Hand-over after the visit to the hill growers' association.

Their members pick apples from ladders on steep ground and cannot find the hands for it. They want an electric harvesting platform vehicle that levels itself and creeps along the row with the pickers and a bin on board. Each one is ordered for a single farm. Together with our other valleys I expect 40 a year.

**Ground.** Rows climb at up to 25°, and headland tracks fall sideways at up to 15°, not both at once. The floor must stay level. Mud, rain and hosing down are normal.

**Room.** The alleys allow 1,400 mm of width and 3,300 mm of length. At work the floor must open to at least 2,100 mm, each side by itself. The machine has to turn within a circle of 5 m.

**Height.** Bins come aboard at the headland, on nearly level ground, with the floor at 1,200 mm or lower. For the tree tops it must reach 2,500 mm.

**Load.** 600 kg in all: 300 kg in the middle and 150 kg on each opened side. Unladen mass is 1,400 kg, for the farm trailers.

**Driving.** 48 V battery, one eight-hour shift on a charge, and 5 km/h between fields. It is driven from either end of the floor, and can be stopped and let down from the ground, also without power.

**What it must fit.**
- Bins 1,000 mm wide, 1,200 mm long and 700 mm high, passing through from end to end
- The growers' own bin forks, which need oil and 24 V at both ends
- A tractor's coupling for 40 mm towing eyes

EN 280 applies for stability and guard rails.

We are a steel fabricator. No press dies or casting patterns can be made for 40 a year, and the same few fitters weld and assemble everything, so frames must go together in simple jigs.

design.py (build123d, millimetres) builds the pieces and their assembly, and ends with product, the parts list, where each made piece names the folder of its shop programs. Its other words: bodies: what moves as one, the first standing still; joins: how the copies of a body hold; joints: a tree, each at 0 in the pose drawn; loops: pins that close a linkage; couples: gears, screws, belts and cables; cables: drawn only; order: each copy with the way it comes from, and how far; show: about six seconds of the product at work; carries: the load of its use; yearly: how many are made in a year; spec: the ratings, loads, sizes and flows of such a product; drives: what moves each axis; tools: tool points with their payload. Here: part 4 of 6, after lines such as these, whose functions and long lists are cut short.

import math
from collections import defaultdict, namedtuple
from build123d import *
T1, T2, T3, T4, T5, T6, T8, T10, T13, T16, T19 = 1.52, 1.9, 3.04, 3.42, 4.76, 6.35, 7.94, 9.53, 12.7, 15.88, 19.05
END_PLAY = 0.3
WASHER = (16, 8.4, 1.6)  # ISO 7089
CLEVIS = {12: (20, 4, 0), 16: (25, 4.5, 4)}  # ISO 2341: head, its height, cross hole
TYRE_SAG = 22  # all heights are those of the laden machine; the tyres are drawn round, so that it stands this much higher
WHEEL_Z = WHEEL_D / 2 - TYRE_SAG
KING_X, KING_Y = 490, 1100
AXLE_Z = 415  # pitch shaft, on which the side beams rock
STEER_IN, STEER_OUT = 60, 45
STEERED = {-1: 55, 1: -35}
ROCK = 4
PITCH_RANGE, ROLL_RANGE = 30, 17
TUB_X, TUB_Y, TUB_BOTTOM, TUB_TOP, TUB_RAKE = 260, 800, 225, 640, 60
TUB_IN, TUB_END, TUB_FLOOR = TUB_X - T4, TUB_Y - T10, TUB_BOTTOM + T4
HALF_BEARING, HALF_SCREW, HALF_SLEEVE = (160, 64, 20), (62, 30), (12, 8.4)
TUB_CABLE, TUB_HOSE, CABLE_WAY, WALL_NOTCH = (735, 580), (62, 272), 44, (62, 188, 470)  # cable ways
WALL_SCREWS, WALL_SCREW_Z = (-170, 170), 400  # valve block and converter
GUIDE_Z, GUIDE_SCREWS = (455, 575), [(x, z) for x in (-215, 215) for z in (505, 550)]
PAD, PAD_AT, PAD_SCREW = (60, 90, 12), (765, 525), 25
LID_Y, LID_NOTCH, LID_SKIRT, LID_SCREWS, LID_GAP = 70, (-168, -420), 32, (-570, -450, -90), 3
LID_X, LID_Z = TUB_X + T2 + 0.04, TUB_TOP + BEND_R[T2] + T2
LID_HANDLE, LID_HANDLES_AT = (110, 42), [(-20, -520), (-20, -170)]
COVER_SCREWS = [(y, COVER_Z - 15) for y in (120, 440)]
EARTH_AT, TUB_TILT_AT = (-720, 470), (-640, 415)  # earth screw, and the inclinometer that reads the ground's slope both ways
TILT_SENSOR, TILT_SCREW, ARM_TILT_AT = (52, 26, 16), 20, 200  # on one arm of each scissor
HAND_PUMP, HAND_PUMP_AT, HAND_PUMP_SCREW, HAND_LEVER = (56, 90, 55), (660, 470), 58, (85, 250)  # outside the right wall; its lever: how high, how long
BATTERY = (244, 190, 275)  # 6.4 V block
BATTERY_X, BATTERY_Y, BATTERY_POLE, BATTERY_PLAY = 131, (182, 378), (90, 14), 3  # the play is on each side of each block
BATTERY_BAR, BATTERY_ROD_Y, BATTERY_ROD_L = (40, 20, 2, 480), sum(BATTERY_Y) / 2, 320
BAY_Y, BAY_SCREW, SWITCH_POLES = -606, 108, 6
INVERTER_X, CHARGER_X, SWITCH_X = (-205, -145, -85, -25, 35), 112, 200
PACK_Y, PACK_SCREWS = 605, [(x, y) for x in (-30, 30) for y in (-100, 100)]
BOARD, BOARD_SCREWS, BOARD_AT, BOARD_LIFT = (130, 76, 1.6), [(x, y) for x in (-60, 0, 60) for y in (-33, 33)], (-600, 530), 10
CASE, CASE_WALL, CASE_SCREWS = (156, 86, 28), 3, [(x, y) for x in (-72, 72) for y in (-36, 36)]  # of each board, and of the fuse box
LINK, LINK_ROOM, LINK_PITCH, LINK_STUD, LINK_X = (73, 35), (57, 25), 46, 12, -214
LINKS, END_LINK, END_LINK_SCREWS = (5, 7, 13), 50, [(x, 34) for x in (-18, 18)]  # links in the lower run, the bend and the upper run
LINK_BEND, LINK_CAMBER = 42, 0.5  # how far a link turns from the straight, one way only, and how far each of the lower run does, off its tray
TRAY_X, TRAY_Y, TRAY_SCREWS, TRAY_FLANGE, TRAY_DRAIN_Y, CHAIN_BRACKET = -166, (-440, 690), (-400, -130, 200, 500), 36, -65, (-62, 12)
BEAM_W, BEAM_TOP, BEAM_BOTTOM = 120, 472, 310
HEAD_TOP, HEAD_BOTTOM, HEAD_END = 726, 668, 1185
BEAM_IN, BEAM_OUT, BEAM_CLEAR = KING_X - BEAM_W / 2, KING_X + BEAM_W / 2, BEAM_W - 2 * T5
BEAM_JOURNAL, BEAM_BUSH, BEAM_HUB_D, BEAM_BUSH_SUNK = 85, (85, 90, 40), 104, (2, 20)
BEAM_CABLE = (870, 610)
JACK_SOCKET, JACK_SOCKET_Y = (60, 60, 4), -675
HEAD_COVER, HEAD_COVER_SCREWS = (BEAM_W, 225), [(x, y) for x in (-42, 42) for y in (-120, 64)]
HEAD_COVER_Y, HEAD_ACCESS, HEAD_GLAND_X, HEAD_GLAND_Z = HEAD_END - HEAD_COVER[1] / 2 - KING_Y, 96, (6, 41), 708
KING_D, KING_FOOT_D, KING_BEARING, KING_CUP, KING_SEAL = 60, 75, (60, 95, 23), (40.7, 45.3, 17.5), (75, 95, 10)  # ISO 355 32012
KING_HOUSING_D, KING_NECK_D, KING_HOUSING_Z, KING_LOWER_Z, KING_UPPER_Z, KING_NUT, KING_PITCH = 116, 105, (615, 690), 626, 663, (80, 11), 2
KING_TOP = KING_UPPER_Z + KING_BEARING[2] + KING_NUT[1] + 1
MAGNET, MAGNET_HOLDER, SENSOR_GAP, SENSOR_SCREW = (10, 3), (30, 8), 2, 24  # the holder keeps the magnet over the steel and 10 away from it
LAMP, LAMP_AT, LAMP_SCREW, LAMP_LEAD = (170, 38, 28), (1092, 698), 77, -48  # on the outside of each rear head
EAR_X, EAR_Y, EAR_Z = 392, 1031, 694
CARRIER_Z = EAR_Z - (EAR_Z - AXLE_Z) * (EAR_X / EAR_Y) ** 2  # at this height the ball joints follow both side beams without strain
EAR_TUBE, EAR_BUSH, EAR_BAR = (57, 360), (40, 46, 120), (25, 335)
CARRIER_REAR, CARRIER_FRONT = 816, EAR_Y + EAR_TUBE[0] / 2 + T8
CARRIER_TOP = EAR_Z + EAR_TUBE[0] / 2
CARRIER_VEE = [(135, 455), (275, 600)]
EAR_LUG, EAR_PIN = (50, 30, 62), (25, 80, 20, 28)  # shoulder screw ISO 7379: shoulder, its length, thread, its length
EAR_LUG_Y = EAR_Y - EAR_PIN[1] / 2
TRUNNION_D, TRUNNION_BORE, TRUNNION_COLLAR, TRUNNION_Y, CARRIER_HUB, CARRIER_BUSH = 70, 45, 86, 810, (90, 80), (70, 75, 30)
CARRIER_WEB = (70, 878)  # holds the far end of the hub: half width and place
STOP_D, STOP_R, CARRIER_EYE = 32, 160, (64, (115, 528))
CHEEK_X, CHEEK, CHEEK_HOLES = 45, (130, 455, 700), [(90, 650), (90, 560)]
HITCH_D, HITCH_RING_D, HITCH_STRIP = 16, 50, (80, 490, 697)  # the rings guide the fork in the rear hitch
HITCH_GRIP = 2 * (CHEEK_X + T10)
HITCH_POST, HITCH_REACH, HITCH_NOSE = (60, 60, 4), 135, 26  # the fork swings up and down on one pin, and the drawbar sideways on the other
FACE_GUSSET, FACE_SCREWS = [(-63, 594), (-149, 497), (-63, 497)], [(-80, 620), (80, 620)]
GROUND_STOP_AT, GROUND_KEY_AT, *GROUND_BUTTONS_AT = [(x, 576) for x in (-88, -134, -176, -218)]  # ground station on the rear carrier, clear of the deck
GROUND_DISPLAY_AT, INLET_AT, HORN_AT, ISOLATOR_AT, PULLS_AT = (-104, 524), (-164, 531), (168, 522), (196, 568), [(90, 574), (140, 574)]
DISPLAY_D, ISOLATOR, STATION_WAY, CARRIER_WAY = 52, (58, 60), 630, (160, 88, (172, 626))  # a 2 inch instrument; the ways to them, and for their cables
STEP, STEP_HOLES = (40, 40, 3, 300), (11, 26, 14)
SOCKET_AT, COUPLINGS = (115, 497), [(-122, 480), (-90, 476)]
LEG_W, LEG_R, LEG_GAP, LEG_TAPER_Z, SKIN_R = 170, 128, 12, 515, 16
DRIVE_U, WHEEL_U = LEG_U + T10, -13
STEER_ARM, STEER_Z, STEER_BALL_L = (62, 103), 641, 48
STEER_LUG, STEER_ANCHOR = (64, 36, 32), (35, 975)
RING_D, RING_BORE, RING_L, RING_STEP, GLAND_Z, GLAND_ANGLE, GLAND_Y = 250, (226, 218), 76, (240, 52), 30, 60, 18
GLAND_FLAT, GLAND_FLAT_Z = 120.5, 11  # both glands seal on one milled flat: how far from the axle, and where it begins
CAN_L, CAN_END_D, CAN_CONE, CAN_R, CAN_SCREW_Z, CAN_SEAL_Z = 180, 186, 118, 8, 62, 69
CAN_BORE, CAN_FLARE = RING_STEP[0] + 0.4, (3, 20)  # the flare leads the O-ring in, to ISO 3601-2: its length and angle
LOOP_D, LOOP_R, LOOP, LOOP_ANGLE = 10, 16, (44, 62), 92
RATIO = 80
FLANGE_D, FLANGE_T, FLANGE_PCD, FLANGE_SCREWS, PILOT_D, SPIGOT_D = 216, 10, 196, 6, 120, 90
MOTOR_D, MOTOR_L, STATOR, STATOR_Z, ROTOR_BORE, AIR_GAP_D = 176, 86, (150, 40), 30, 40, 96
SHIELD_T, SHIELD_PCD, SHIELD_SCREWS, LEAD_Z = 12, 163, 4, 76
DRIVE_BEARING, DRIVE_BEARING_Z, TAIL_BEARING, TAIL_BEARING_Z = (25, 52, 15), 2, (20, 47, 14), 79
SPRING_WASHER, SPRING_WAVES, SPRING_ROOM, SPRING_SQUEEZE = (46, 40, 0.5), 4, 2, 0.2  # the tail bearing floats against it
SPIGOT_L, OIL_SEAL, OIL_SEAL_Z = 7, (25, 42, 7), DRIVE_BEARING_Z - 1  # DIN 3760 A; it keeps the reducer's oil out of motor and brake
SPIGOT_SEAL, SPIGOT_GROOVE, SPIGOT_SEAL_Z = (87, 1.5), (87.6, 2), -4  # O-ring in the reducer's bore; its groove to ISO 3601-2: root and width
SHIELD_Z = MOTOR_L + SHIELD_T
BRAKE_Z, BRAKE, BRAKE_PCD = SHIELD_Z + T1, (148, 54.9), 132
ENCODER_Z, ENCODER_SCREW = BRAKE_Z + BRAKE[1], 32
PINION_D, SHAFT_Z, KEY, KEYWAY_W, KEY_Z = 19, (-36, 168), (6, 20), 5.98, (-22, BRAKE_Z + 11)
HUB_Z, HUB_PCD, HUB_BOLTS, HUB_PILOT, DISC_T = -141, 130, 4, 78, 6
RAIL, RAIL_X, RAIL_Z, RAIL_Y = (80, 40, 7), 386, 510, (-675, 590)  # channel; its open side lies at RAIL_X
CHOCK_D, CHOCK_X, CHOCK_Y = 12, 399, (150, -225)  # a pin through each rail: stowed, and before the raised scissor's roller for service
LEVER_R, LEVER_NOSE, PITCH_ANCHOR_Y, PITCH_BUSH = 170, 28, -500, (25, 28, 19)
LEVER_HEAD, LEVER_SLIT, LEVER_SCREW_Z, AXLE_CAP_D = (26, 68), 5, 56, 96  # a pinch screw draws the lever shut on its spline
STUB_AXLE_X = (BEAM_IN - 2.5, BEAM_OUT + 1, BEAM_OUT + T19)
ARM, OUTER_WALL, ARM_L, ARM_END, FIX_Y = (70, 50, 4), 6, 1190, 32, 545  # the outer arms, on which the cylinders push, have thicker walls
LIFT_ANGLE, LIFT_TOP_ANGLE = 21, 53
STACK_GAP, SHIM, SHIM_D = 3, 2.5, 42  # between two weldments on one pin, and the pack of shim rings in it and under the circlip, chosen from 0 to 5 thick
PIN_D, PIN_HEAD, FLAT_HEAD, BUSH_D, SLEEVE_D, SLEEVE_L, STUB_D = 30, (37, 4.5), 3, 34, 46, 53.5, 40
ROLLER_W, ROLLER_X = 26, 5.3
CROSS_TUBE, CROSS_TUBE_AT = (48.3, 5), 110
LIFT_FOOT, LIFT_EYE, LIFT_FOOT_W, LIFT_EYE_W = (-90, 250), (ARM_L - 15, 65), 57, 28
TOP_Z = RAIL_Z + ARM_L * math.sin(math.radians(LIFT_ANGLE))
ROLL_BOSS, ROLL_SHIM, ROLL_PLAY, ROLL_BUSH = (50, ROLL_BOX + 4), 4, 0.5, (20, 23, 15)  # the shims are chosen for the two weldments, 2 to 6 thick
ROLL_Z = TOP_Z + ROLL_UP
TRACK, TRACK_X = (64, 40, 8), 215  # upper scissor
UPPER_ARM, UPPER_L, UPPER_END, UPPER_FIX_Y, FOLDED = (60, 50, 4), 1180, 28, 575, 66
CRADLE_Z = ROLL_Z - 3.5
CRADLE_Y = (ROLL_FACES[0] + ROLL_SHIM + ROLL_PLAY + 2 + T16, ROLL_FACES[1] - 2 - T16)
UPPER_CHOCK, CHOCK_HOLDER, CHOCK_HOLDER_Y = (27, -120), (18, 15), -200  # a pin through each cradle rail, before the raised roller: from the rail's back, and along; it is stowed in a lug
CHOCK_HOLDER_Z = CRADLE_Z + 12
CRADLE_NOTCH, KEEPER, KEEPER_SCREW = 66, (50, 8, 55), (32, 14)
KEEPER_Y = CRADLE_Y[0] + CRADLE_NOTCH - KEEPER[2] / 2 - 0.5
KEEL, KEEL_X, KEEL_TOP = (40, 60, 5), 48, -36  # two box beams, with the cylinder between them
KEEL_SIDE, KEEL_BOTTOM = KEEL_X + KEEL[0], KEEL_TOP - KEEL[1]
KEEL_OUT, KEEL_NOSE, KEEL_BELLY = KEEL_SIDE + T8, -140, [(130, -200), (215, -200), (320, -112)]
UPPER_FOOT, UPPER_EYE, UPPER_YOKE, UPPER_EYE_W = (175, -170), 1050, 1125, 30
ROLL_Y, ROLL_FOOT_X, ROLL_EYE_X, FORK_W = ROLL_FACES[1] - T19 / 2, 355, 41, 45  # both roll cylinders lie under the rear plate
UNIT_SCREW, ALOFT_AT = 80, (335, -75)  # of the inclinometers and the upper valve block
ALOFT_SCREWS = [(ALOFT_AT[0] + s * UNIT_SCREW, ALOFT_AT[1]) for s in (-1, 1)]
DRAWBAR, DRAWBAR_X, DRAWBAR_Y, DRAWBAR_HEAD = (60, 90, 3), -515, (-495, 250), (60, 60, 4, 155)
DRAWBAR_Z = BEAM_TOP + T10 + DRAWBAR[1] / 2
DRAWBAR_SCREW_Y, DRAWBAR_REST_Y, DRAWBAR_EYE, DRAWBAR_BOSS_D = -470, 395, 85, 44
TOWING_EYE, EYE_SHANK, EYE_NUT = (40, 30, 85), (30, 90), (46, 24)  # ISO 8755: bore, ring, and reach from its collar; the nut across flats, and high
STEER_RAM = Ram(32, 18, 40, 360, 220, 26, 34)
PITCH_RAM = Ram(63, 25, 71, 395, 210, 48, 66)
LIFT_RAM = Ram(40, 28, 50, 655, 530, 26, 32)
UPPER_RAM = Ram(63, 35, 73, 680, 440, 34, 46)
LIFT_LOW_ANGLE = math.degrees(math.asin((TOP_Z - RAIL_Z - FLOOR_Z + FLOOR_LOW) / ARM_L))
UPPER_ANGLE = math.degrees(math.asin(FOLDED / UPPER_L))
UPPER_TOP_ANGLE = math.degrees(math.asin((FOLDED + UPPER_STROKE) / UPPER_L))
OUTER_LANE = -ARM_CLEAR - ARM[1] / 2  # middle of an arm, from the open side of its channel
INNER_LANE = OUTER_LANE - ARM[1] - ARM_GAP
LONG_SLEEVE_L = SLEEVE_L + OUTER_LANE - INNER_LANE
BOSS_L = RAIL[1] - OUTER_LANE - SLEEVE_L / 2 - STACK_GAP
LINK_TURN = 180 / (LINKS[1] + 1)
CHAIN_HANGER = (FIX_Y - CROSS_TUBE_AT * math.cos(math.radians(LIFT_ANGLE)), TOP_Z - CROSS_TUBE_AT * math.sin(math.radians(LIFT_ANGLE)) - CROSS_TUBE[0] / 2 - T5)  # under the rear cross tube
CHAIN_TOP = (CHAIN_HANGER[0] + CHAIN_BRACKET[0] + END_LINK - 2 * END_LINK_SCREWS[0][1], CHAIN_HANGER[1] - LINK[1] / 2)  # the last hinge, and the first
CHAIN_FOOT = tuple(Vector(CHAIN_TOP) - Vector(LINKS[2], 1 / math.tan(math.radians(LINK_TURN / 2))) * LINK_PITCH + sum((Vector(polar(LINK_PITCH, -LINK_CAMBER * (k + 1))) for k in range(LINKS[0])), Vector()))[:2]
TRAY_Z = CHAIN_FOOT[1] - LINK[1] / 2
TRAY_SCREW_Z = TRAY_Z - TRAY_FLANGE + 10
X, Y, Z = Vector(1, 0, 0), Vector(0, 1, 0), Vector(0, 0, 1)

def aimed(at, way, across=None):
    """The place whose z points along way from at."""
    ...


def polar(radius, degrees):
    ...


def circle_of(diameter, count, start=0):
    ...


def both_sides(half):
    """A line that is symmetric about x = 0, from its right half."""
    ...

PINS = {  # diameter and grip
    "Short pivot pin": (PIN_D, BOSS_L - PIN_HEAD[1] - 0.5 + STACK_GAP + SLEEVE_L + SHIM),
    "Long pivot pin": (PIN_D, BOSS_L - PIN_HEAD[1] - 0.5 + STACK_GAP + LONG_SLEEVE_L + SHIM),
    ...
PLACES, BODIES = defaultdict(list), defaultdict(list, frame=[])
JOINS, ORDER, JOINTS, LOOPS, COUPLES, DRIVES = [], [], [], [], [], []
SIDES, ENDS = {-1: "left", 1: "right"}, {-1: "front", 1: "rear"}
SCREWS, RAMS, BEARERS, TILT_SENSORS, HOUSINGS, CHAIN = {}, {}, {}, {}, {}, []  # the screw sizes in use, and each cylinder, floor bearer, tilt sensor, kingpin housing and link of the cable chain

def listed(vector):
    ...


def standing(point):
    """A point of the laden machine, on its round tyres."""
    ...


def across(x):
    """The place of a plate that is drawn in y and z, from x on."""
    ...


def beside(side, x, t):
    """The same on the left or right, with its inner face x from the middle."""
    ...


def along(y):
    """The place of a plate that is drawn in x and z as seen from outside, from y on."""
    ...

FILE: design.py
class Bench:
    """A sub-assembly. Its copies go on in the order in which they are named; places and ways are given in its own frame."""

    def __init__(self, name, body, frame=Pos(), steps=None):
        self.name, self.body, self.frame, self.steps = name, body, frame, [] if steps is None else steps

    def at(self, frame=Pos(), body=None):
        """The same bench in another frame, or for another body."""
        return Bench(self.name, body or self.body, self.frame * frame, self.steps)

    def turned(self, sign):
        """The same bench, turned end for end if sign is -1."""
        return self.at(Rot(0, 0, 90 - 90 * sign))

    def aside(self, name, body=None):
        """A new bench in the same frame."""
        return Bench(f"{self.name} {name}", body or self.body, self.frame)

    def point(self, *at):
        return (self.frame * Pos(Vector(*at))).position

    def way(self, vector):
        return self.point(vector) - self.frame.position

    def copy(self, piece, place, body=None):
        PLACES[piece].append(Pos(0, 0, TYRE_SAG) * self.frame * place)
        name = f"{piece}-{len(PLACES[piece])}"
        BODIES[body or self.body].append(name)
        return name

    def step(self, names, *moves, **words):
        """The moves lead from the copies' place outward."""
        moves = [self.way(move) for move in moves]
        if len(moves) == 1:
            words.update({"from": listed(moves[0].normalized()), "travel": round(moves[0].length, 1)})
        elif moves:
            words.update(path=[listed(move) for move in moves])
        self.steps.append({"put": names, **words})
        return names

    def put(self, piece, place, *moves, body=None, **joins):
        name = self.copy(piece, place, body)
        self.step([name], *moves)
        JOINS.extend([name, other, kind] for kind, others in joins.items() for other in others)
        return name

    def unit(self, parts, *moves):
        """The parts (piece, place, body) of one bought unit."""
        return self.step([self.copy(*part) for part in parts], *moves)

    def screws(self, kind, d, length, out, *seats, clear=3, then=()):
        piece = f"{kind} M{d}x{length}"
        SCREWS[piece] = kind, d, length
        return self.step([self.copy(piece, aimed(seat, out)) for seat in seats], Vector(out).normalized() * (length + clear), *then)

    def rivet_nuts(self, d, out, seats, hosts):
        nuts = self.step([self.copy(f"Rivet nut M{d}", aimed(seat, out)) for seat in seats], Vector(out) * 35)
        JOINS.extend([nut, host, "crimp"] for nut, host in zip(nuts, hosts))

    def bearer(self, piece, place, *moves, **joins):
        """A box section on which a floor panel is screwed."""
        name = self.put(piece, place, *moves, **joins)
        BEARERS[name] = self.frame * place, self.body
        return name

    def bush(self, size, host, mouth, out, sunk=0):
        self.put("Bush {} x {} x {}".format(*size), aimed(Vector(mouth) - out * sunk, -out), out * (size[2] + sunk + 3), press=[host])

    def bushes(self, size, host, start, way, length, sunk=(0, 0)):
        """A bush pressed into each end of a bore."""
        self.bush(size, host, start, -way, sunk[0])
        self.bush(size, host, Vector(start) + way * length, way, sunk[1])

    def shim(self, middle, *moves):
        """A pack of shim rings on a pin that lies along x."""
        self.put("Pivot shim", aimed(Vector(middle) - X * (SHIM / 2), X), *moves)

    def pin(self, piece, head, out, *moves, shimmed=False):
        """A headed pin, and the circlip on its far end."""
        d, grip = PINS[piece]
        self.put(piece, aimed(head, out), *(moves or [out * (grip + 10)]))
        if shimmed:
            self.shim(Vector(head) - out * (grip - SHIM / 2 + 0.1), -out * 10)
        self.put(f"Circlip {d}", aimed(Vector(head) - out * (grip + END_PLAY + 0.05), -out), -out * 6)

    def take(self, other, *moves):
        ORDER.append({"group": other.name, "steps": other.steps})
        self.step([f"@{other.name}"], *moves)

    def joint(self, name, kind, on, moves, at, axis, **words):
        JOINTS.append({"name": name, "type": kind, "on": on, "moves": moves, "at": standing(self.point(at)), "axis": listed(self.way(axis).normalized()), **words})

    def loop(self, first, second, at, axis, **words):
        LOOPS.append({"between": [first, second], "at": standing(self.point(at)), "axis": listed(self.way(axis)), **words})

    def cylinder(self, name, kind, ram, foot, eye, pins, on, to, *moves, balls=False):
        """A hydraulic cylinder from its foot on one body to its eye on another."""
        reach = Vector(eye) - Vector(foot)
        place, out = aimed(foot, reach, pins), reach.length - ram.closed
        parts = [(f"{kind} barrel", place, f"{name} barrel"), (f"{kind} rod", place * Pos(0, 0, out), f"{name} rod")]
        parts += [(f"{kind} ball", Pos(Vector(at)), body) for at, body in ((foot, on), (eye, to)) if balls]
        self.joint(f"{name} foot", "ball" if balls else "hinge", on, f"{name} barrel", foot, pins)
        self.joint(f"{name} stroke", "slide", f"{name} barrel", f"{name} rod", foot, reach)
        self.loop(f"{name} rod", to, eye, pins, type="ball" if balls else "hinge")
        RAMS[name] = self.frame * place, ram
        return self.unit(parts, *moves)[:2]


def drive(joint, by, rated, peak, speed):
    DRIVES.append({"joint": joint, "by": by, "rated": rated, "peak": peak, "speed": speed, "brake": True})


def fit_board(bench, seat, wall):
    """A control board in its case; seat is the inner face of a wall that thick."""
    case = bench.at(seat).aside("case")
    case.put("Board case", Pos())
    case.put("Control board", Pos(0, 0, BOARD_LIFT), Z * 25)
    case.screws("Cap screw", 3, 6, Z, *[(x, y, BOARD_LIFT + BOARD[2]) for x, y in BOARD_SCREWS], clear=25)
    case.put("Case lid", Pos(0, 0, CASE[2]), Z * 20)
    case.screws("Cap screw", 3, 10, Z, *[(x, y, CASE[2] + CASE_WALL) for x, y in CASE_SCREWS])
    bench.at(seat).take(case, Z * 20)
    bench.at(seat).screws("Cap screw", 3, 10, -Z, *[(x, y, -wall) for x, y in CASE_SCREWS])


def fit_control(bench, seat, wall, parts, ring, *then):
    """A button or joystick through a panel, with its fixing ring behind."""
    face = bench.at(seat)
    face.unit([(part, Pos()) for part in parts], Z * 50)
    face.put(ring, Pos(0, 0, -wall - 6), -Z * 42, *then)


def fit_tilt_sensor(bench, seat):
    face = bench.at(seat)
    face.put("Tilt sensor", Pos(), Z * 20)
    face.screws("Cap screw", 4, 8, Z, (-TILT_SCREW, 0, 4), (TILT_SCREW, 0, 4), clear=TILT_SENSOR[2])
    TILT_SENSORS[bench.body] = face.frame


STOP_BUTTON, DISPLAY = (["Stop button", "Stop head"], "Button ring"), (["Display"], "Display ring")


# ---------------------------------------------------------------- Chassis
def build_tub(tub):
    floor = tub.put("Tub floor", Pos())
    sides = [tub.put(piece, beside(s, TUB_IN, T4), X * s * 30, weld=[floor]) for s, piece in zip(SIDES, ("Tub side", "Service side"))]
    for s, side in zip(SIDES, sides):
        tub.put("Scissor rest", beside(s, TUB_X, T6), X * s * 20, weld=[side])
    for end in ENDS:
        half = tub.turned(end)
        wall = half.put("Tub wall", along(TUB_END), Y * 30, weld=[floor, *sides])
        half.put("Battery cradle", Pos(0, BATTERY_ROD_Y, TUB_FLOOR), Z * 450, weld=[floor])
        trunnion = half.put("Trunnion", aimed((0, TUB_Y, CARRIER_Z), Y), Y * 60, weld=[wall])
        half.put("Tub bridge", Pos(0, 0, TUB_TOP), -Y * 70, weld=[wall, trunnion, *sides])
        half.put("Stop pin", aimed((0, TUB_END, CARRIER_Z - STOP_R), Y), Y * 30, weld=[wall])
        guide, tip = half.aside(f"{ENDS[end]} guide"), BEAM_IN - PAD[2] - 0.5
        guide.put("Guide beam", Pos())
        for s in SIDES:
            guide.put("Guide pad", beside(s, tip, PAD[2]) * Pos(PAD_AT), X * s * 20)
            guide.screws("Cap screw", 4, 16, -X * s, *[(s * (tip - T6), PAD_AT[0] - 8, PAD_AT[1] + z * PAD_SCREW) for z in (-1, 1)])
        half.take(guide, Y * 200)
        half.screws("Hex bolt", 10, 20, Y, *[(x, TUB_Y + T6, z) for x, z in GUIDE_SCREWS])
        half.put("Valve block" if end > 0 else "Converter", aimed((0, TUB_END, WALL_SCREW_Z), -Y, -X), -Y * 110, Z * 400)
        half.screws("Cap screw", 8, 16, -Y, *[(x, TUB_END - 6, WALL_SCREW_Z) for x in WALL_SCREWS], clear=100, then=[Z * 400])
    for s in SIDES:
        tub.step([tub.copy("Tub grommet", beside(s, TUB_IN, T4) * Pos(spot)) for spot in (TUB_HOSE, *both_sides([TUB_CABLE]))], X * s * 15)
    tub.put("Hand pump", aimed((TUB_X, *HAND_PUMP_AT), X, Y), X * 20)
    bolts = [Vector(0, HAND_PUMP_AT[0], HAND_PUMP_AT[1] + s * HAND_PUMP_SCREW) for s in (-1, 1)]
    tub.screws("Cap screw", 8, 20, -X, *[bolt + X * TUB_IN for bolt in bolts])
    tub.step([tub.copy("Nut M8", aimed(bolt + X * (TUB_X + 6), X)) for bolt in bolts], X * 12, Y * 40)
    tub.put("Earth tag", aimed((TUB_IN, *EARTH_AT), -X), -X * 10)
    tub.screws("Cap screw", 5, 6, -X, (TUB_IN - 1, *EARTH_AT))
    for piece, x in [("Main switch", SWITCH_X), *[("Inverter", x) for x in INVERTER_X], ("Charger", CHARGER_X)]:
        tub.put(piece, Pos(x, BAY_Y, TUB_FLOOR), Z * 30, Y * 45, Z * 420)
        tub.screws("Cap screw", 5, 10, Z, *[(x, BAY_Y + y * BAY_SCREW, TUB_FLOOR + 5) for y in (-1, 1)], clear=200, then=[Y * 45, Z * 250])
    tub.put("Inclinometer", aimed((TUB_IN, *TUB_TILT_AT), -X, Y), -X * 20)
    tub.screws("Cap screw", 6, 12, -X, *[(TUB_IN - 5, TUB_TILT_AT[0] + s * UNIT_SCREW, TUB_TILT_AT[1]) for s in (-1, 1)])
    fit_board(tub, aimed((TUB_IN, *BOARD_AT), -X, -Y), T4)
    tub.put("Fuse box", aimed((-TUB_IN, *BOARD_AT), X, Y), X * 20)
    tub.screws("Cap screw", 3, 10, -X, *[(-TUB_X, BOARD_AT[0] + y, BOARD_AT[1] + z) for y, z in CASE_SCREWS])
    tub.put("Power pack", Pos(0, PACK_Y, TUB_FLOOR), Z * 30, -Y * 40, Z * 420)
    tub.screws("Cap screw", 8, 20, Z, *[(x, PACK_Y + y, TUB_FLOOR + 6) for x, y in PACK_SCREWS], clear=180, then=[-Y * 30, Z * 250])
    tub.step([tub.copy("Nut M8", aimed((x, PACK_Y + y, TUB_BOTTOM), -Z)) for x, y in PACK_SCREWS], -Z * 15)
    fit_bearing_halves(tub, -1)
    top = TUB_FLOOR + BATTERY[2]
    for end in ENDS:
        blocks = tub.step([tub.copy("Battery", Pos(s * BATTERY_X, end * y, TUB_FLOOR)) for y in BATTERY_Y for s in SIDES], Z * 450)
        JOINS.extend([battery, floor, "rests"] for battery in blocks)  # within the cradle, and under the bar
        tub.put("Battery bar", aimed((0, end * BATTERY_ROD_Y, top + BATTERY_BAR[1] / 2), X, Y), Z * 200)
        tub.put("Battery rod", Pos(0, end * BATTERY_ROD_Y, TUB_BOTTOM - 10 + BATTERY_ROD_L), Z * 320)
        tub.put("Nut M8", aimed((0, end * BATTERY_ROD_Y, TUB_BOTTOM), -Z), -Z * 15)
        tub.put("Nut M8", Pos(0, end * BATTERY_ROD_Y, top + BATTERY_BAR[1]), Z * 30)


def close_tub(tub):
    """Tray, cover and lid lie over the pitch shaft."""
    tray = tub.put("Chain tray", Pos(), X * 20, Z * 100)
    tub.screws("Button screw", 5, 8, X, *[(T2 - TUB_IN, y, TRAY_SCREW_Z) for y in TRAY_SCREWS], clear=120, then=[Z * 500])
    tub.rivet_nuts(5, Z, [(LINK_X + x, CHAIN_FOOT[0] + y, TRAY_Z) for x, y in END_LINK_SCREWS], [tray, tray])
    cover = tub.aside("cover")
    sheet = cover.put("Rear cover", Pos())
    cover.rivet_nuts(5, X, [(TUB_IN, y, z) for y, z in COVER_SCREWS], [sheet, sheet])
    tub.take(cover, -Y * 60, Z * 130, Y * 900)
    tub.screws("Button screw", 5, 16, X, *[(TUB_X, y, z) for y, z in COVER_SCREWS])
    lid = tub.aside("lid")
    sheet = lid.put("Lid", Pos())
    for spot in LID_HANDLES_AT:
        lid.put("Lid handle", Pos(*spot, LID_Z) * Plane.XZ.location, Z * 20, weld=[sheet])
    tub.take(lid, Z * 110, -Y * 900)
    for s in SIDES:
        tub.screws("Button screw", 5, 10, X * s, *[(s * LID_X, y, TUB_TOP - LID_SKIRT / 2 - 3) for y in LID_SCREWS if s > 0 or y < LID_NOTCH[1]])

def fit_cable_chain(main):
    turns = [LINK_CAMBER * (k + 1) for k in range(LINKS[0])] + [LINK_TURN * (k + 1) for k in range(LINKS[1])] + [180] * LINKS[2]
    hinge = Vector(LINK_X, *CHAIN_FOOT)
    CHAIN.append(("Chain foot", Pos(hinge + Y * LINK_PITCH) * Rot(0, 0, 180), "frame"))
    for k, (before, turn) in enumerate(zip([0, *turns], turns), 1):
        body, place = f"link {k}", Pos(hinge) * Rot(0, 0, 180) * Rot(turn, 0, 0)
        main.joint(body, "hinge", CHAIN[-1][2], body, hinge, -X, range=[before - turn, before - turn + LINK_BEND], limp=True)
        CHAIN.append(("Chain link", place, body))
        hinge = (place * Pos(0, LINK_PITCH)).position
    main.loop(CHAIN[-1][2], "inner arms", hinge, X)
    CHAIN.append(("Chain head", Pos(hinge) * Rot(0, 180, 0), "inner arms"))
    for (piece, place, body), (y, z), out in ((CHAIN[0], CHAIN_FOOT, Z), (CHAIN[-1], CHAIN_TOP, -Z)):
        main.put(piece, place, out * 30, body=body)
        main.at(body=body).screws("Button screw", 5, 16 if body == "frame" else 10, out, *[Vector(LINK_X + x, y + reach, z) - out * (LINK_ROOM[1] / 2) for x, reach in END_LINK_SCREWS], clear=35)
    for link in CHAIN[1:-1]:
        main.step([main.copy(*link)], in_place="threaded")


def fit_bearing_halves(tub, up):
    inside = TUB_IN - HALF_BEARING[2]
    for s in SIDES:
        tub.put("Bearing half", aimed((s * inside, 0, AXLE_Z), X * s, Y * (s * up)), *([Z * 250] if up > 0 else [-X * s * 30, Z * 300]))
        seats = [Vector(s * inside, y * HALF_SCREW[0], AXLE_Z + up * HALF_SCREW[1]) for y in (-1, 1)]
        tub.step([tub.copy("Bearing sleeve", aimed(seat, X * s)) for seat in seats], -X * s * 25)
        tub.step([tub.copy("Washer M8", aimed(seat, -X * s)) for seat in seats], -X * s * 10)
        tub.screws("Cap screw", 8, 40, -X * s, *[seat - X * (s * WASHER[2]) for seat in seats])
        tub.step([tub.copy("Nut M8", aimed((s * TUB_X, seat.Y, seat.Z), X * s)) for seat in seats], X * s * 16)


def build_beam(main, side):
    name = f"{SIDES[side]} beam"
    beam = Bench(name, name, Pos(side * KING_X, 0, 0))
    main.joint(name, "hinge", "frame", name, (side * KING_X, 0, AXLE_Z), X, range=[-ROCK, ROCK], holds_by="load")
    bottom = beam.put("Beam bottom", Pos())
    housings = {end: beam.put("Kingpin housing", Pos(0, end * KING_Y, 0), -Z * 40, weld=[bottom]) for end in ENDS}
    HOUSINGS.update({(side, end): housing for end, housing in housings.items()})
    yokes = [beam.at(Pos(0, end * KING_Y, 0)).turned(s).put("Kingpin yoke", Pos(0, 0, HEAD_BOTTOM + T5), Z * 40, weld=[housings[end], bottom]) for end in ENDS for s in (-1, 1)]
    inner = beam.put("Beam inner plate", beside(-side, BEAM_CLEAR / 2, T5), -X * side * 30, weld=[bottom, *yokes])
    outer = beam.put("Beam outer plate", beside(side, BEAM_CLEAR / 2, T5), X * side * 30, weld=[bottom, *yokes])
    top = beam.put("Beam top", Pos(), Z * 300, weld=[inner, outer])
    start = Vector(-side * (BEAM_W / 2 + 2), 0, AXLE_Z)
    hub = beam.put("Beam hub", aimed(start, X * side), X * side * 130, weld=[inner, outer])
    beam.put("Jack socket", aimed((0, JACK_SOCKET_Y, BEAM_BOTTOM - JACK_SOCKET[1] / 2), X, Y), -Z * 30, weld=[bottom])
    lug = beam.put("Pitch lug", beside(side, BEAM_W / 2, T19) * Pos(PITCH_ANCHOR_Y, 0), X * side * 30, weld=[outer])
    for end in ENDS:
        beam.put("Beam end", aimed((0, end * (HEAD_END - T5 / 2) + side * T5 / 2, 0), -Y * side, X * side), Y * end * 30, weld=[inner, outer, top, bottom])
        beam.put("Ear lug", aimed((-side * BEAM_W / 2, end * (EAR_LUG_Y - EAR_LUG[1] / 2), EAR_Z), -X * side, Z), -X * side * 30, weld=[inner])
    if side * DRAWBAR_X > 0:
        for piece, y in (("Drawbar pad", DRAWBAR_SCREW_Y), ("Drawbar rest", DRAWBAR_REST_Y)):
            beam.put(piece, Pos(DRAWBAR_X - side * KING_X, y, BEAM_TOP), Z * 30, weld=[top])
    beam.bushes(BEAM_BUSH, hub, start, X * side, BEAM_W + 2.5, BEAM_BUSH_SUNK)
    beam.bush(PITCH_BUSH, lug, (side * (BEAM_W / 2 + T19), PITCH_ANCHOR_Y, AXLE_Z - LEVER_R), X * side)
    lamp = beam.at(aimed((side * BEAM_W / 2, *LAMP_AT), X * side, Y))
    lamp.put("Tail lamp", Pos(), Z * 20)
    lamp.screws("Cap screw", 4, 8, Z, *[(s * LAMP_SCREW, 0, 3) for s in (-1, 1)], clear=LAMP[2])
    for end in ENDS:
        beam.put("Large grommet", beside(-side, BEAM_CLEAR / 2, T5) * Pos(end * BEAM_CABLE[0], BEAM_CABLE[1]), -X * side * 15)
        head = beam.at(Pos(0, end * KING_Y, 0))
        for seat, out in ((KING_LOWER_Z + KING_BEARING[2], -Z), (KING_UPPER_Z, Z)):
            cup, _ = head.unit([("Kingpin cup", aimed(Z * seat, out)), ("Kingpin cone", aimed(Z * seat, out), f"{ENDS[end]} {SIDES[side]} leg")], out * 60)
            JOINS.append([cup, housings[end], "press"])
        head.put("Kingpin seal", Pos(0, 0, KING_HOUSING_Z[0]), -Z * 20, press=[housings[end]])
    main.take(beam, X * side * 200)

    shaft = main.at(body="pitch frame")
    arm = shaft.aside(f"{SIDES[side]} lever")
    lever = arm.put("Pitch lever", beside(side, STUB_AXLE_X[1], T19) * Pos(0, AXLE_Z), clamp=[f"Stub axle-{1 + (side > 0)}"])
    arm.bush(PITCH_BUSH, lever, (side * (STUB_AXLE_X[1] + T19), 0, AXLE_Z - LEVER_R), X * side)
    shaft.take(arm, X * side * 30)
    shaft.screws("Cap screw", 10, 50, -Y, (side * (STUB_AXLE_X[1] + T19 / 2), -LEVER_HEAD[0], AXLE_Z + LEVER_SCREW_Z))
    shaft.put("Axle cap", beside(side, STUB_AXLE_X[1] + T19, T6) * Pos(0, AXLE_Z), X * side * 20)
    shaft.screws("Hex bolt", 16, 35, X * side, (side * (STUB_AXLE_X[1] + T19 + T6), 0, AXLE_Z))
    foot, eye = (Vector(side * (STUB_AXLE_X[1] + T19 / 2), y, AXLE_Z - LEVER_R) for y in (PITCH_ANCHOR_Y, 0))
    ram = main.cylinder(f"{SIDES[side]} pitch", "Pitch", PITCH_RAM, foot, eye, -X * side, name, "pitch frame", -Z * 80)
    for at, body in ((foot, "barrel"), (eye, "rod")):
        main.at(body=f"{SIDES[side]} pitch {body}").pin("Pitch pin", at + X * (side * FORK_W / 2), X * side)
    return ram


def leg_frame(side, end):
    """x points inboard along the wheel's axle; with the side of it on which the steering lug lies."""
    lug = -side * end
    return Pos(side * KING_X, end * KING_Y, 0) * Rot(0, 0, 90 + 90 * side + lug * STEERED[side]), lug


def fit_hitch_pin(bench, name, seat):
    face = bench.at(seat, name)
    bolt = face.put("Hitch pin", Pos(), Z * (HITCH_GRIP + 15))
    face.put("Hitch clip", Pos(0, 0, -HITCH_GRIP - CLEVIS[HITCH_D][2] / 2), Y * (2.5 * HITCH_D), clamp=[bolt])
    face.joint(name, "hinge", bench.body, name, Z * -T8 / 2, Z, slack=True)


def fit_hitch_fork(carrier, eye):
    """It hangs down when no drawbar is in it."""
    fork = carrier.aside("fork", "hitch fork").at(aimed(eye, Y, X))
    post = fork.put("Hitch post", Pos())
    for s, z in ((-1, -HITCH_GRIP / 2), (1, HITCH_GRIP / 2 - T8)):
        fork.put("Hitch jaw", Pos(0, 0, z), Z * s * 20, weld=[post])
    fit_hitch_pin(fork, "drawbar pin", aimed((0, HITCH_REACH, HITCH_GRIP / 2), Z, Y))
    carrier.take(fork, Y * 150)
    carrier.joint("hitch fork", "hinge", carrier.body, "hitch fork", eye, X, slack=True)
    fit_hitch_pin(carrier, "hitch pin", aimed(eye + X * (HITCH_GRIP / 2), X, Y))


def fit_ground_station(face):
    """What goes on from behind comes in at the carrier's open side."""
    def way_in(spot):
        return Y * (STATION_WAY - spot[1]), X * math.copysign(300, spot[0])
    for spot, parts, ring in ((GROUND_STOP_AT, *STOP_BUTTON), (GROUND_KEY_AT, ["Key switch"], "Button ring"), *[(spot, ["Push button"], "Button ring") for spot in GROUND_BUTTONS_AT],
                              (GROUND_DISPLAY_AT, *DISPLAY), (INLET_AT, ["Charging inlet"], "Large ring"), (HORN_AT, ["Horn"], "Button ring")):
        fit_control(face, Pos(spot), T8, parts, ring, *way_in(spot))
    face.put("Battery isolator", Pos(ISOLATOR_AT), -Z * 45, *way_in(ISOLATOR_AT))
    face.put("Large ring", Pos(ISOLATOR_AT), Z * 40)
    face.step([face.copy("Pull handle", Pos(spot)) for spot in PULLS_AT], Z * 25)


def build_carrier(main, end):
    name = f"{ENDS[end]} carrier"
    half = main.turned(end).at(body=name)
    carrier = Bench(name, name, half.frame)
    main.joint(name, "hinge", "frame", name, (0, end * TRUNNION_Y, CARRIER_Z), Y, holds_by="load")
    rear = carrier.put("Carrier rear", along(CARRIER_REAR))
    start = Vector(0, TRUNNION_Y + END_PLAY, CARRIER_Z)
    hub = carrier.put("Carrier hub", aimed(start, Y), -Y * 90, weld=[rear])
    belly = carrier.put("Carrier belly", Pos(), Y * 30, weld=[rear])
    web = carrier.put("Carrier web", along(CARRIER_WEB[1]), Y * 30, weld=[hub, belly])
    front = carrier.put("Carrier front" if end < 0 else "Station plate", along(CARRIER_FRONT - T8), Y * 30, weld=[belly])
    carrier.put("Carrier shelf", Pos(0, 0, STEER_Z - STEER_BALL_L / 2 - T16), Z * 150, weld=[front])
    tube = carrier.put("Ear tube", aimed((0, EAR_Y, EAR_Z), X), Z * 80, weld=[front])
    rib = carrier.put("Carrier rib", across(-T13 / 2), Z * 40, weld=[rear, web, tube])
    top = carrier.put("Carrier top", Pos(0, 0, CARRIER_TOP), Z * 30, weld=[rear, web, front, tube, rib])
    carrier.put("Step", aimed((0, CARRIER_FRONT - STEP[0] / 2, CARRIER_TOP + T4 + STEP[1] / 2), X, Y), Z * 30, weld=[top])
    face, eye = carrier.at(along(CARRIER_FRONT)), (CARRIER_FRONT + CHEEK_HOLES[0][0], CHEEK_HOLES[0][1])
    face.put("Hitch strip", Pos(), Z * 20, weld=[front])
    if end < 0:
        face.put("Face gusset", Pos(), Z * 20, weld=[front])
    for s in SIDES:
        cheek = carrier.put("Hitch cheek", beside(s, CHEEK_X, T10) * Pos(CARRIER_FRONT, 0), Y * 30, weld=[front])
        if end > 0:
            carrier.put("Hitch ring", beside(s, CHEEK_X - T13, T13) * Pos(eye), -X * s * 20, weld=[cheek])
    carrier.put("Hitch catch", aimed((0, CARRIER_FRONT, CARRIER_VEE[0][1] + 10), Y), Y * 140, weld=[front])
    carrier.bushes(CARRIER_BUSH, hub, start, Y, CARRIER_HUB[1])
    carrier.bushes(EAR_BUSH, tube, (-EAR_TUBE[1] / 2, EAR_Y, EAR_Z), X, EAR_TUBE[1])
    face.screws("Hex bolt", 10, 20, Z, *FACE_SCREWS)
    if end > 0:
        fit_hitch_fork(carrier, Vector(0, *eye))
        fit_ground_station(face)
    face.put("Hitch socket", Pos(SOCKET_AT), Z * 20)
    for spot, splay in zip(COUPLINGS, (-18, 12)):
        coupling = face.put("Coupling", Pos(spot), Z * 20)
        face.put("Dust cap", Pos(spot) * Rot(0, 0, splay), Z * 30, press=[coupling])
    rams = {}
    for s in SIDES:
        side = s * end
        corner, beam, ear = f"{ENDS[end]} {SIDES[side]}", f"{SIDES[side]} beam", Vector(s * EAR_X, EAR_Y, EAR_Z)
        carrier.put("Ear bar", aimed((0, EAR_Y, EAR_Z), X * s), X * s * 170, body=f"{corner} ear")
        carrier.unit([("Rod end", aimed(ear, X * s, Z), f"{corner} ear"), ("Rod end ball", aimed(ear, X * s, Z), f"{corner} ball")], X * s * 45)
        carrier.joint(f"{corner} ear", "slide", name, f"{corner} ear", (s * EAR_TUBE[1] / 2, EAR_Y, EAR_Z), X * s)
        carrier.joint(f"{corner} ball", "slide", beam, f"{corner} ball", ear, Y)
        carrier.loop(f"{corner} ear", f"{corner} ball", ear, Y, type="ball")
        frame, lug = leg_frame(side, end)
        foot = Vector(s * STEER_ANCHOR[0], STEER_ANCHOR[1], STEER_Z)
        eye = (carrier.frame.inverse() * frame * Pos(STEER_ARM[0], lug * STEER_ARM[1], STEER_Z)).position
        rams[side] = carrier.cylinder(f"{corner} steering", "Steering", STEER_RAM, foot, eye, Z * s, name, f"{corner} leg", (eye - foot).normalized() * 350, balls=True)
        carrier.screws("Hex bolt", 16, 65, Z, foot + Z * (STEER_BALL_L / 2))
    half.take(carrier, Y * 250)
    half.at(body="frame").put("Circlip 70", aimed(start + Y * (CARRIER_HUB[1] + END_PLAY + 0.05), Y, X), Y * 9, X * 380, Z * 150)
    for s in SIDES:
        half.put("Ear screw", aimed((s * EAR_X, EAR_LUG_Y + EAR_PIN[1], EAR_Z), Y), Y * 115, body=f"{SIDES[s * end]} beam")
    return rams


def build_motor(leg, corner):
    """The wheel motor with its brake, its encoder and the reducer's sun pinion, in the drive's frame."""
    motor, turning = leg.aside("motor"), f"{corner} rotor"
    housing = motor.put("Motor housing", Pos())
    motor.put("Oil seal", aimed(Z * OIL_SEAL_Z, -Z), Z * 100, press=[housing])  # its lip faces the reducer
    motor.put("Spigot seal", Pos(0, 0, SPIGOT_SEAL_Z), -Z * 15)
    stator = motor.put("Stator", Pos(0, 0, STATOR_Z), Z * 80, glue=[housing])
    spindle = motor.aside("spindle", turning)
    shaft = spindle.put("Rotor shaft", Pos())
    rotor = spindle.put("Rotor", Pos(0, 0, STATOR_Z), Z * 140, glue=[shaft])
    front, back = (spindle.unit([(f"{place} bearing outer", Pos(0, 0, z), leg.body), (f"{place} bearing inner", Pos(0, 0, z))], Z * way)
                   for place, z, way in (("Drive", DRIVE_BEARING_Z, -60), ("Tail", TAIL_BEARING_Z, 95)))
    motor.take(spindle, Z * 160)
    JOINS.extend([[front[0], housing, "glue"], [front[1], shaft, "press"], [back[1], shaft, "press"]])  # the front bearing locates the shaft, in retaining compound
    motor.put("Spring washer", Pos(0, 0, TAIL_BEARING_Z + TAIL_BEARING[2] - SPRING_SQUEEZE), Z * 80)
    motor.put("End shield", Pos(), Z * 95)
    motor.screws("Cap screw", 6, 25, Z, *[(x, y, SHIELD_Z) for x, y in circle_of(SHIELD_PCD, SHIELD_SCREWS, 45)])
    motor.put("Key", aimed((PINION_D / 2 - 3.5, 0, KEY_Z[0]), X, Z), X * 10, body=turning, press=[shaft])
    sun = motor.put("Reducer sun", Pos(), -Z * 35, body=turning, press=[shaft])  # comes loose with the reducer; the anvil bears on the shaft's bare tail
    motor.put("Key", aimed((TAIL_BEARING[0] / 2 - 3.5, 0, KEY_Z[1]), X, Z), X * 10, body=turning, press=[shaft])
    motor.put("Friction plate", Pos(0, 0, SHIELD_Z), Z * 80)
    motor.unit([("Brake", Pos(0, 0, BRAKE_Z)), ("Brake disc", Pos(0, 0, BRAKE_Z), turning)], Z * 80)
    motor.screws("Cap screw", 6, 70, Z, *[(x, y, ENCODER_Z) for x, y in circle_of(BRAKE_PCD, 3, 90)])
    _, ring = motor.unit([("Encoder", Pos(0, 0, ENCODER_Z)), ("Encoder ring", Pos(0, 0, ENCODER_Z + 2), turning)], Z * 20)
    JOINS.append([ring, shaft, "glue"])
    motor.screws("Cap screw", 3, 10, Z, *[(s * ENCODER_SCREW, 0, ENCODER_Z + 3) for s in (-1, 1)])
    leg.take(motor, Z * 130)
    return stator, rotor, sun


def ring_frame(lug, degrees):
    """The drive's frame, with x turned from straight up toward the steering lug."""
    up, out = polar(1, degrees)
    return aimed((DRIVE_U, 0, WHEEL_Z), X, (0, lug * out, up))


def build_corner(main, side, end, ram):
    corner = f"{ENDS[end]} {SIDES[side]}"
    name, wheel, beam = f"{corner} leg", f"{corner} wheel", f"{SIDES[side]} beam"
    frame, lug = leg_frame(side, end)
    leg = Bench(name, name, frame)
    leg.joint(f"{corner} steering", "hinge", beam, name, (0, 0, KING_LOWER_Z), Z * lug, range=[-STEER_OUT - STEERED[side], STEER_IN - STEERED[side]])
    drive(f"{corner} steering", ram, 670, 790, 20)  # pulling, at the end of the range
    plate = leg.put("Leg plate", Pos())
    ring = leg.put("Motor ring", ring_frame(lug, GLAND_ANGLE), X * 30, weld=[plate])
    ribs = {s: leg.put("Leg rib", Plane.XZ.offset(s * (T6 - LEG_W) / 2 - T6 / 2).location, Y * s * 30, weld=[plate]) for s in (-1, 1)}
    skin = leg.put("Leg skin", Pos(), Z * 60, weld=[*ribs.values(), ring])
    kingpin = leg.put("Kingpin", Pos(), Z * 40, weld=[plate, skin])
    leg.put("Steering lug", aimed((STEER_ARM[0], lug * STEER_ARM[1], STEER_Z - STEER_BALL_L / 2 - STEER_LUG[2] / 2), X, Y), Y * lug * 30, weld=[ribs[lug], skin])
    leg.at(ring_frame(lug, LOOP_ANGLE)).put("Lashing loop", aimed((RING_D / 2, 0, (LOOP[0] + LOOP_D + 1) / 2), Y, Z), X * 30, weld=[ring])
    holder = leg.put("Magnet holder", Pos(0, 0, KING_TOP), Z * 15, glue=[kingpin])
    leg.put("Magnet", Pos(0, 0, KING_TOP), Z * 10, glue=[holder])

    axle = leg.at(aimed((DRIVE_U, 0, WHEEL_Z), X, Y))
    _, hub = axle.unit([("Reducer", Pos()), ("Reducer hub", Pos(), wheel)], -Z * 30)
    *motor, sun = build_motor(axle, corner)
    axle.screws("Cap screw", 10, 30, Z, *[(x, y, FLANGE_T) for x, y in circle_of(FLANGE_PCD, FLANGE_SCREWS)])
    cover = leg.at(ring_frame(lug, GLAND_ANGLE))
    cover.put("Can seal", Pos(0, 0, CAN_SEAL_Z), Z * 110)
    cover.put("Motor can", aimed((0, 0, CAN_L), -Z, X), Z * 130)
    for x, y in circle_of(2, 4, 45):
        cover.screws("Button screw", 5, 8, Vector(x, y), Vector(x, y) * (CAN_BORE / 2 + T1) + Z * CAN_SCREW_Z)
    for s in (-1, 1):
        cover.put("Gland", aimed((GLAND_FLAT, s * GLAND_Y, GLAND_Z), X, Z), X * 20)
    middle = Pos(0, 0, WHEEL_U - DRIVE_U)
    axle.unit([("Rim", middle, wheel), ("Tyre", middle * Rot(90 + 90 * side, 0, 0), wheel)], -Z * 220)
    axle.at(body=wheel).screws("Hex bolt", 14, 30, -Z, *[(x, y, HUB_Z - DISC_T) for x, y in circle_of(HUB_PCD, HUB_BOLTS)])
    for turning in (wheel, f"{corner} rotor"):
        axle.joint(turning, "hinge", name, turning, (0, 0, -80 if turning == wheel else STATOR_Z), -Z * side)
    COUPLES.append({"follows": f"{corner} rotor", "drive": wheel, "ratio": RATIO, "between": [sun, hub], "unit": True})
    drive(wheel, motor, 1000, 1580, 336)  # 14 and 22 N m through the reducer, at 90%; a slope of 58% asks 820 N m with full load
    main.take(leg, -Z * 130)

    fitted = main.at(frame, name)
    fitted.put("Kingpin nut", Pos(0, 0, KING_UPPER_Z + KING_BEARING[2]), Z * 40)
    main.at(frame, beam).put("Kingpin cap", Pos(), Z * 50, press=[HOUSINGS[side, end]])
    fitted.screws("Hex bolt", 16, 70, Z, (STEER_ARM[0], lug * STEER_ARM[1], STEER_Z + STEER_BALL_L / 2))
    head = main.at(Pos(side * KING_X, end * KING_Y, HEAD_TOP), beam).turned(end)
    lid = Bench(f"{corner} head cover", beam, head.frame)
    lid.put("Head cover", Pos())
    lid.put("Angle sensor", Pos(), -Z * 20)
    lid.screws("Cap screw", 3, 16, Z, *[(0, s * SENSOR_SCREW, T3) for s in (-1, 1)])
    lid.step([lid.copy("Nut M3", aimed((0, s * SENSOR_SCREW, -7), -Z)) for s in (-1, 1)], -Z * 15)
    head.take(lid, Z * 30)
    head.screws("Button screw", 5, 8, Z, *[(x, y, T3) for x, y in HEAD_COVER_SCREWS])
    for x in HEAD_GLAND_X:
        head.put("Gland", aimed((side * end * x, HEAD_END - KING_Y, HEAD_GLAND_Z - HEAD_TOP), Y, Z), Y * 20)


def stow_drawbar(main):
    beam = main.at(Pos(DRAWBAR_X, 0, BEAM_TOP), "left beam")
    drawbar, (front, rear), high = beam.aside("drawbar"), DRAWBAR_Y, DRAWBAR_Z - BEAM_TOP
    bar = drawbar.put("Drawbar", aimed((0, front, high), Y, -X))
    head = drawbar.put("Drawbar head", Pos(0, rear + DRAWBAR_HEAD[1] / 2, T10), Y * 30, weld=[bar])
    drawbar.put("Drawbar pin", aimed((0, rear + DRAWBAR_HEAD[1], high), Y), Y * 70, weld=[head])
    eye = drawbar.at(aimed((0, rear, T10 + DRAWBAR_HEAD[3] - 30), Y, X))
    eye.put("Drawbar boss", Pos(), Z * 70, weld=[head])
    eye.put("Towing eye", Pos(0, 0, DRAWBAR_HEAD[1]), Z * (EYE_SHANK[1] + 10))
    eye.put("Eye nut", Rot(180, 0, 0), -Z * 40)
    beam.take(drawbar, -Y * 25, Z * 10, -X * 120)
    beam.screws("Cap screw", 8, 12, Z, (0, DRAWBAR_SCREW_Y, T10 + DRAWBAR[2]))


# ---------------------------------------------------------------- Lifts
Scissor = namedtuple("Scissor", "arms roller x length fixed angle")
LOWER = Scissor(("Outer arm", "Inner arm"), "Lower roller", RAIL_X, ARM_L, FIX_Y, LIFT_ANGLE)
UPPER = Scissor(("Upper arm", "Upper arm"), "Upper roller", TRACK_X, UPPER_L, UPPER_FIX_Y, UPPER_ANGLE)
PIVOT_BUSH = (PIN_D, BUSH_D, 25)
TRACK_OF = {"outer arms": "top frame", "inner arms": "pitch frame", "lifting arms": "deck", "left stay arm": "cradle", "right stay arm": "cradle"}  # where their rollers run


def arm_frame(scissor, z, rising):
    """z runs from the fixed pivot at that height toward the roller; y is up."""
    run, rise = polar(1, rising * scissor.angle)
    return aimed((0, scissor.fixed, z), (0, -run, rise), X)


def fit_rail(bench, piece, side, x, z, pivot, boss, *moves, **joins):
    """A channel that is open toward the middle at x. The boss of its fixed pivot is welded in and bored first; a mandrel through both bosses lines them up in the frame."""
    back, track = side * (x + RAIL[1]), bench.aside(f"{SIDES[side]} rail")
    rail = track.put(piece, aimed((back, 0, z), Y, -Z * side), **joins)
    track.put(boss, aimed((back, pivot, z), -X * side), X * side * 50, weld=[rail])
    bench.take(track, *moves)
    return rail


def weld_arm(bench, scissor, side, lane, *moves, weld=()):
    """An arm with its two sleeves and its stub, welded and bored alone, and set on mandrels for its cross tubes; gives the arm, and what fit_out needs."""
    kind, length = ("Short", SLEEVE_L) if lane == OUTER_LANE else ("Long", LONG_SLEEVE_L)
    out, inside, alone = X * side, side * (scissor.x + lane - SLEEVE_L / 2), bench.aside(f"{SIDES[side]} arm") if moves else bench
    arm = alone.put(scissor.arms[lane == INNER_LANE], Pos(side * (scissor.x + lane), 0, 0), weld=weld)
    sleeves = [(alone.put(piece, aimed((inside, 0, z), out), out * 60, weld=[arm]), (inside, 0, z), out, long)
               for piece, z, long in ((f"{kind} sleeve", 0, length), ("Short sleeve", scissor.length / 2, SLEEVE_L))]
    alone.put(f"{kind} stub", aimed((side * scissor.x, 0, scissor.length), out), out * 60, weld=[arm])
    if moves:
        bench.take(alone, *moves)
    return arm, sleeves


def fit_out(bench, scissor, side, sleeves):
    """Bushes and roller of a welded arm."""
    out, seat = X * side, Vector(side * (scissor.x + ROLLER_X), 0, scissor.length)
    for sleeve in sleeves:
        bench.bushes(PIVOT_BUSH, *sleeve)
    bench.shim(seat - out * ((SHIM + END_PLAY) / 2), out * 35)
    wheel = bench.aside(f"{SIDES[side]} roller")
    roller = wheel.put(scissor.roller, aimed(seat, out))
    wheel.put("Bush {} x {} x {}".format(*PIVOT_BUSH), aimed(seat, out), -out * 30, press=[roller])
    bench.take(wheel, out * 30)
    bench.loop(TRACK_OF[bench.name], bench.body, seat + out * (ROLLER_W / 2), X, type="slot", along=listed(Y))


def fit_pivot_pin(bench, piece, scissor, side, z, way=Z):
    """Its shim comes into the gap from way."""
    back = scissor.x + RAIL[1]
    bench.shim((side * (back - BOSS_L - STACK_GAP / 2), scissor.fixed, z), way * 60)
    bench.pin(piece, (side * (back - PIN_HEAD[1] - 0.5), scissor.fixed, z), X * side, shimmed=True)


def fit_middle_pin(bench, scissor, side, head):
    """Its head lies outside (1) or inside (-1)."""
    middle = Vector(side * (scissor.x + (OUTER_LANE + INNER_LANE) / 2), 0, scissor.length / 2)
    bench.shim(middle, Y * 70)
    bench.pin("Middle pin", middle + X * (side * head * LONG_SLEEVE_L / 2), X * side * head, shimmed=True)


def build_pitch_frame(main):
    frame, lane, rails = Bench("pitch frame", "pitch frame"), RAIL_X + OUTER_LANE, {}
    tube = frame.put("Shaft tube", aimed((0, 0, AXLE_Z), X))
    for s in SIDES:
        axle = frame.put("Stub axle", aimed((0, 0, AXLE_Z), X * s, Y), X * s * 80, weld=[tube])
        for x in (lane - (LIFT_FOOT_W + 1) / 2 - T13, lane + (LIFT_FOOT_W + 1) / 2):
            frame.put("Hanger", beside(s, x, T13) * Pos(0, AXLE_Z), X * s * 280, weld=[axle])
        saddle = frame.put("Rail saddle", beside(s, RAIL_X + RAIL[1] - T13, T13) * Pos(0, AXLE_Z), X * s * 170, weld=[axle])
        rails[s] = fit_rail(frame, "Lower rail", s, RAIL_X, RAIL_Z, FIX_Y, "Pivot boss", Z * 30, weld=[saddle])

    outer, inner = Bench("outer arms", "outer arms", arm_frame(LOWER, RAIL_Z, 1)), Bench("inner arms", "inner arms", arm_frame(LOWER, TOP_Z, -1))
    for arms, offset, piece, z in ((outer, OUTER_LANE, "Front cross tube", ARM_L), (inner, INNER_LANE, "Rear cross tube", CROSS_TUBE_AT)):
        cross = arms.put(piece, aimed((0, 0, z), X, -Z))
        if arms is inner:
            arms.at(arms.frame.inverse()).put("Chain bracket", Pos(LINK_X, *CHAIN_HANGER), -Z * 30, weld=[cross])
        welded = {s: weld_arm(arms, LOWER, s, offset, X * s * 30, weld=[cross]) for s in SIDES}
        for s in SIDES if arms is outer else ():
            for x in (-(LIFT_EYE_W + 1) / 2, (LIFT_EYE_W + 1) / 2 + T8):
                arms.put("Lift lug", aimed((s * lane + x, -LIFT_EYE[1], LIFT_EYE[0]), -X, Z), -Y * 30, weld=[welded[s][0]])
        for s in SIDES:
            fit_out(arms, LOWER, s, welded[s][1])
    fit_tilt_sensor(inner, aimed((RAIL_X + INNER_LANE - ARM[1] / 2, 0, ARM_TILT_AT), -X, Z))
    outer.take(inner, -Z * 1300)
    for s in SIDES:
        fit_middle_pin(outer, LOWER, s, -1)
    frame.take(outer, -Y * 150, Z * 150)
    rams = []
    for s in SIDES:
        fit_pivot_pin(frame, "Short pivot pin", LOWER, s, RAIL_Z)
        frame.put("Chock pin", Pos(s * CHOCK_X, CHOCK_Y[0], RAIL_Z + RAIL[0] / 2), Z * (RAIL[0] + 15), rests=[rails[s]])
        foot, eye = Vector(s * lane, *LIFT_FOOT), outer.point(s * lane, -LIFT_EYE[1], LIFT_EYE[0])
        up = (eye - foot).normalized()
        rams.append(frame.cylinder(f"{SIDES[s]} lift", "Lift", LIFT_RAM, foot, eye, X, "pitch frame", "outer arms", X.cross(up) * 90, -up * 800))
        frame.pin("Lift foot pin", foot + X * (s * PINS["Lift foot pin"][1] / 2), X * s)
        frame.at(body="outer arms").pin("Lift eye pin", eye + X * (s * PINS["Lift eye pin"][1] / 2), X * s)
    main.take(frame, Z * 550)
    fit_bearing_halves(main, 1)
    close_tub(main)

    main.joint("pitch", "hinge", "frame", "pitch frame", (0, 0, AXLE_Z), X, range=[-PITCH_RANGE, PITCH_RANGE], after={"lift": LIFT_TOP_ANGLE - LIFT_ANGLE})
    main.joint("lift", "hinge", "pitch frame", "outer arms", (lane, FIX_Y, RAIL_Z), -X, range=[round(LIFT_LOW_ANGLE - LIFT_ANGLE, 1), LIFT_TOP_ANGLE - LIFT_ANGLE])
    main.joint("lower crossing", "hinge", "outer arms", "inner arms", outer.point(lane, 0, ARM_L / 2), X)
    main.joint("top pivot", "hinge", "inner arms", "top frame", (lane, FIX_Y, TOP_Z), X)
    drive("lift", rams[0], 24000, 29000, 5)  # both cylinders, behind a flow divider
    fit_cable_chain(main)

def build_cradle():
    """The cradle with the upper scissor and its cylinder."""
    cradle = Bench("cradle", "cradle")
    ends = [cradle.put("Cradle end", along(CRADLE_Y[0] - T16) * Pos(0, ROLL_Z))]
    keels = {s: cradle.put("Keel beam", aimed((s * (KEEL_X + KEEL_SIDE) / 2, CRADLE_Y[0], ROLL_Z + (KEEL_TOP + KEEL_BOTTOM) / 2), Y, -X), Y * 30, weld=ends) for s in SIDES}
    ends.append(cradle.put("Cradle lever", along(CRADLE_Y[1]) * Pos(0, ROLL_Z), Y * 30, weld=keels.values()))
    for s in SIDES:
        cradle.put("Keel plate", beside(s, KEEL_SIDE, T8) * Pos(0, ROLL_Z), X * s * 170, weld=[keels[s], ends[1]])
        rail = fit_rail(cradle, f"{SIDES[s].title()} cradle rail", s, TRACK_X, CRADLE_Z, UPPER_FIX_Y, "Painted pivot boss", X * s * 60, weld=ends)
        back = cradle.at(Pos(s * (TRACK_X + TRACK[1]), CHOCK_HOLDER_Y, CHOCK_HOLDER_Z)).turned(s)
        holder = back.put("Chock holder", Pos(), X * 20, weld=[rail])
        back.put("Chock pin", Pos(CHOCK_HOLDER[0], 0, T10), Z * (RAIL[0] + 15), rests=[holder])
    for s in SIDES:
        cradle.put("Upper valve block" if s < 0 else "Inclinometer", aimed((s * KEEL_OUT, ALOFT_AT[0], ROLL_Z + ALOFT_AT[1]), X * s, Y), X * s * 60)
        cradle.screws("Cap screw", 6, 12, X * s, *[(s * (KEEL_OUT + 5), y, ROLL_Z + z) for y, z in ALOFT_SCREWS])
    for plate, y, out in zip(ends, CRADLE_Y, (-Y, Y)):
        cradle.put("Roll bush", aimed(Vector(0, y, ROLL_Z) + out * T16, -out), out * 20, press=[plate])
    for s in SIDES:
        cradle.bush(ROLL_BUSH, ends[1], (s * ROLL_EYE_X, CRADLE_Y[1] + T16, TOP_Z), Y, 0.4)

    inner = Bench("lifting arms", "lifting arms", arm_frame(UPPER, CRADLE_Z, 1))
    yoke = inner.put("Upper yoke", aimed((0, 0, UPPER_YOKE), X, -Z))
    for x in (-(UPPER_EYE_W + 1) / 2, (UPPER_EYE_W + 1) / 2 + T13):
        inner.put("Upper lug", aimed((x, 0, UPPER_EYE), -X, Z), -Z * 30, weld=[yoke])
    welded = {-1: weld_arm(inner, UPPER, -1, INNER_LANE, -X * 30, weld=[yoke])}
    cross = inner.put("Upper cross tube", aimed((0, 0, CROSS_TUBE_AT), X, -Z), X * 30, weld=[welded[-1][0]])
    welded[1] = weld_arm(inner, UPPER, 1, INNER_LANE, X * 30, weld=[yoke, cross])
    for s in SIDES:
        fit_out(inner, UPPER, s, welded[s][1])
        name = f"{SIDES[s]} stay arm"
        stay = Bench(name, name, arm_frame(UPPER, CRADLE_Z + FOLDED, -1))
        fit_out(stay, UPPER, s, weld_arm(stay, UPPER, s, OUTER_LANE)[1])
        inner.take(stay, X * s * 120)
        fit_middle_pin(inner, UPPER, s, 1)
        inner.joint(f"{SIDES[s]} upper crossing", "hinge", inner.body, name, (s * (TRACK_X + OUTER_LANE), 0, UPPER_L / 2), X)
    fit_tilt_sensor(inner, aimed((TRACK_X + INNER_LANE - UPPER_ARM[1] / 2, 0, ARM_TILT_AT), -X, Z))
    cradle.take(inner, Z * 120)
    for s in SIDES:
        cradle.shim((s * (KEEL_OUT + TRACK_X + INNER_LANE - SLEEVE_L / 2) / 2, UPPER_FIX_Y, CRADLE_Z), Z * 60)
        fit_pivot_pin(cradle, "Keel pivot pin", UPPER, s, CRADLE_Z)
        heel = Vector(s * (TRACK_X + TRACK[1] + KEEPER[1]), KEEPER_Y, CRADLE_Z + TRACK[0] / 2)
        cradle.put("Roller keeper", aimed(heel, -Y * s, -X * s), X * s * 60)
        cradle.screws("Cap screw", 6, 16, X * s, *[heel + (0, y * KEEPER_SCREW[1], -KEEPER_SCREW[0]) for y in (-1, 1)])
    foot, eye = Vector(0, UPPER_FOOT[0], ROLL_Z + UPPER_FOOT[1]), inner.point(0, 0, UPPER_EYE)
    ram = cradle.cylinder("upper lift", "Upper", UPPER_RAM, foot, eye, X, "cradle", inner.body, -Z * 300)
    for s in SIDES:
        cradle.shim(foot + X * (s * (KEEL_SIDE - STACK_GAP / 2)), -Z * 60)
    cradle.pin("Upper foot pin", foot + X * KEEL_OUT, X, shimmed=True)
    cradle.at(body=inner.body).pin("Upper eye pin", eye + X * (PINS["Upper eye pin"][1] / 2), X, X * 66, Z * 80)

    cradle.joint("upper lift", "hinge", "cradle", inner.body, (TRACK_X + INNER_LANE, UPPER_FIX_Y, CRADLE_Z), -X, range=[0, round(UPPER_TOP_ANGLE - UPPER_ANGLE, 1)])
    pivot = Vector(TRACK_X + OUTER_LANE, UPPER_FIX_Y, CRADLE_Z + FOLDED)
    cradle.joint("deck pivot", "hinge", "right stay arm", "deck", pivot, X)
    cradle.loop("left stay arm", "deck", pivot - X * (2 * pivot.X), X)
    drive("upper lift", ram, 15000, 18000, 5)  # folded, where the lever is shortest
    return cradle
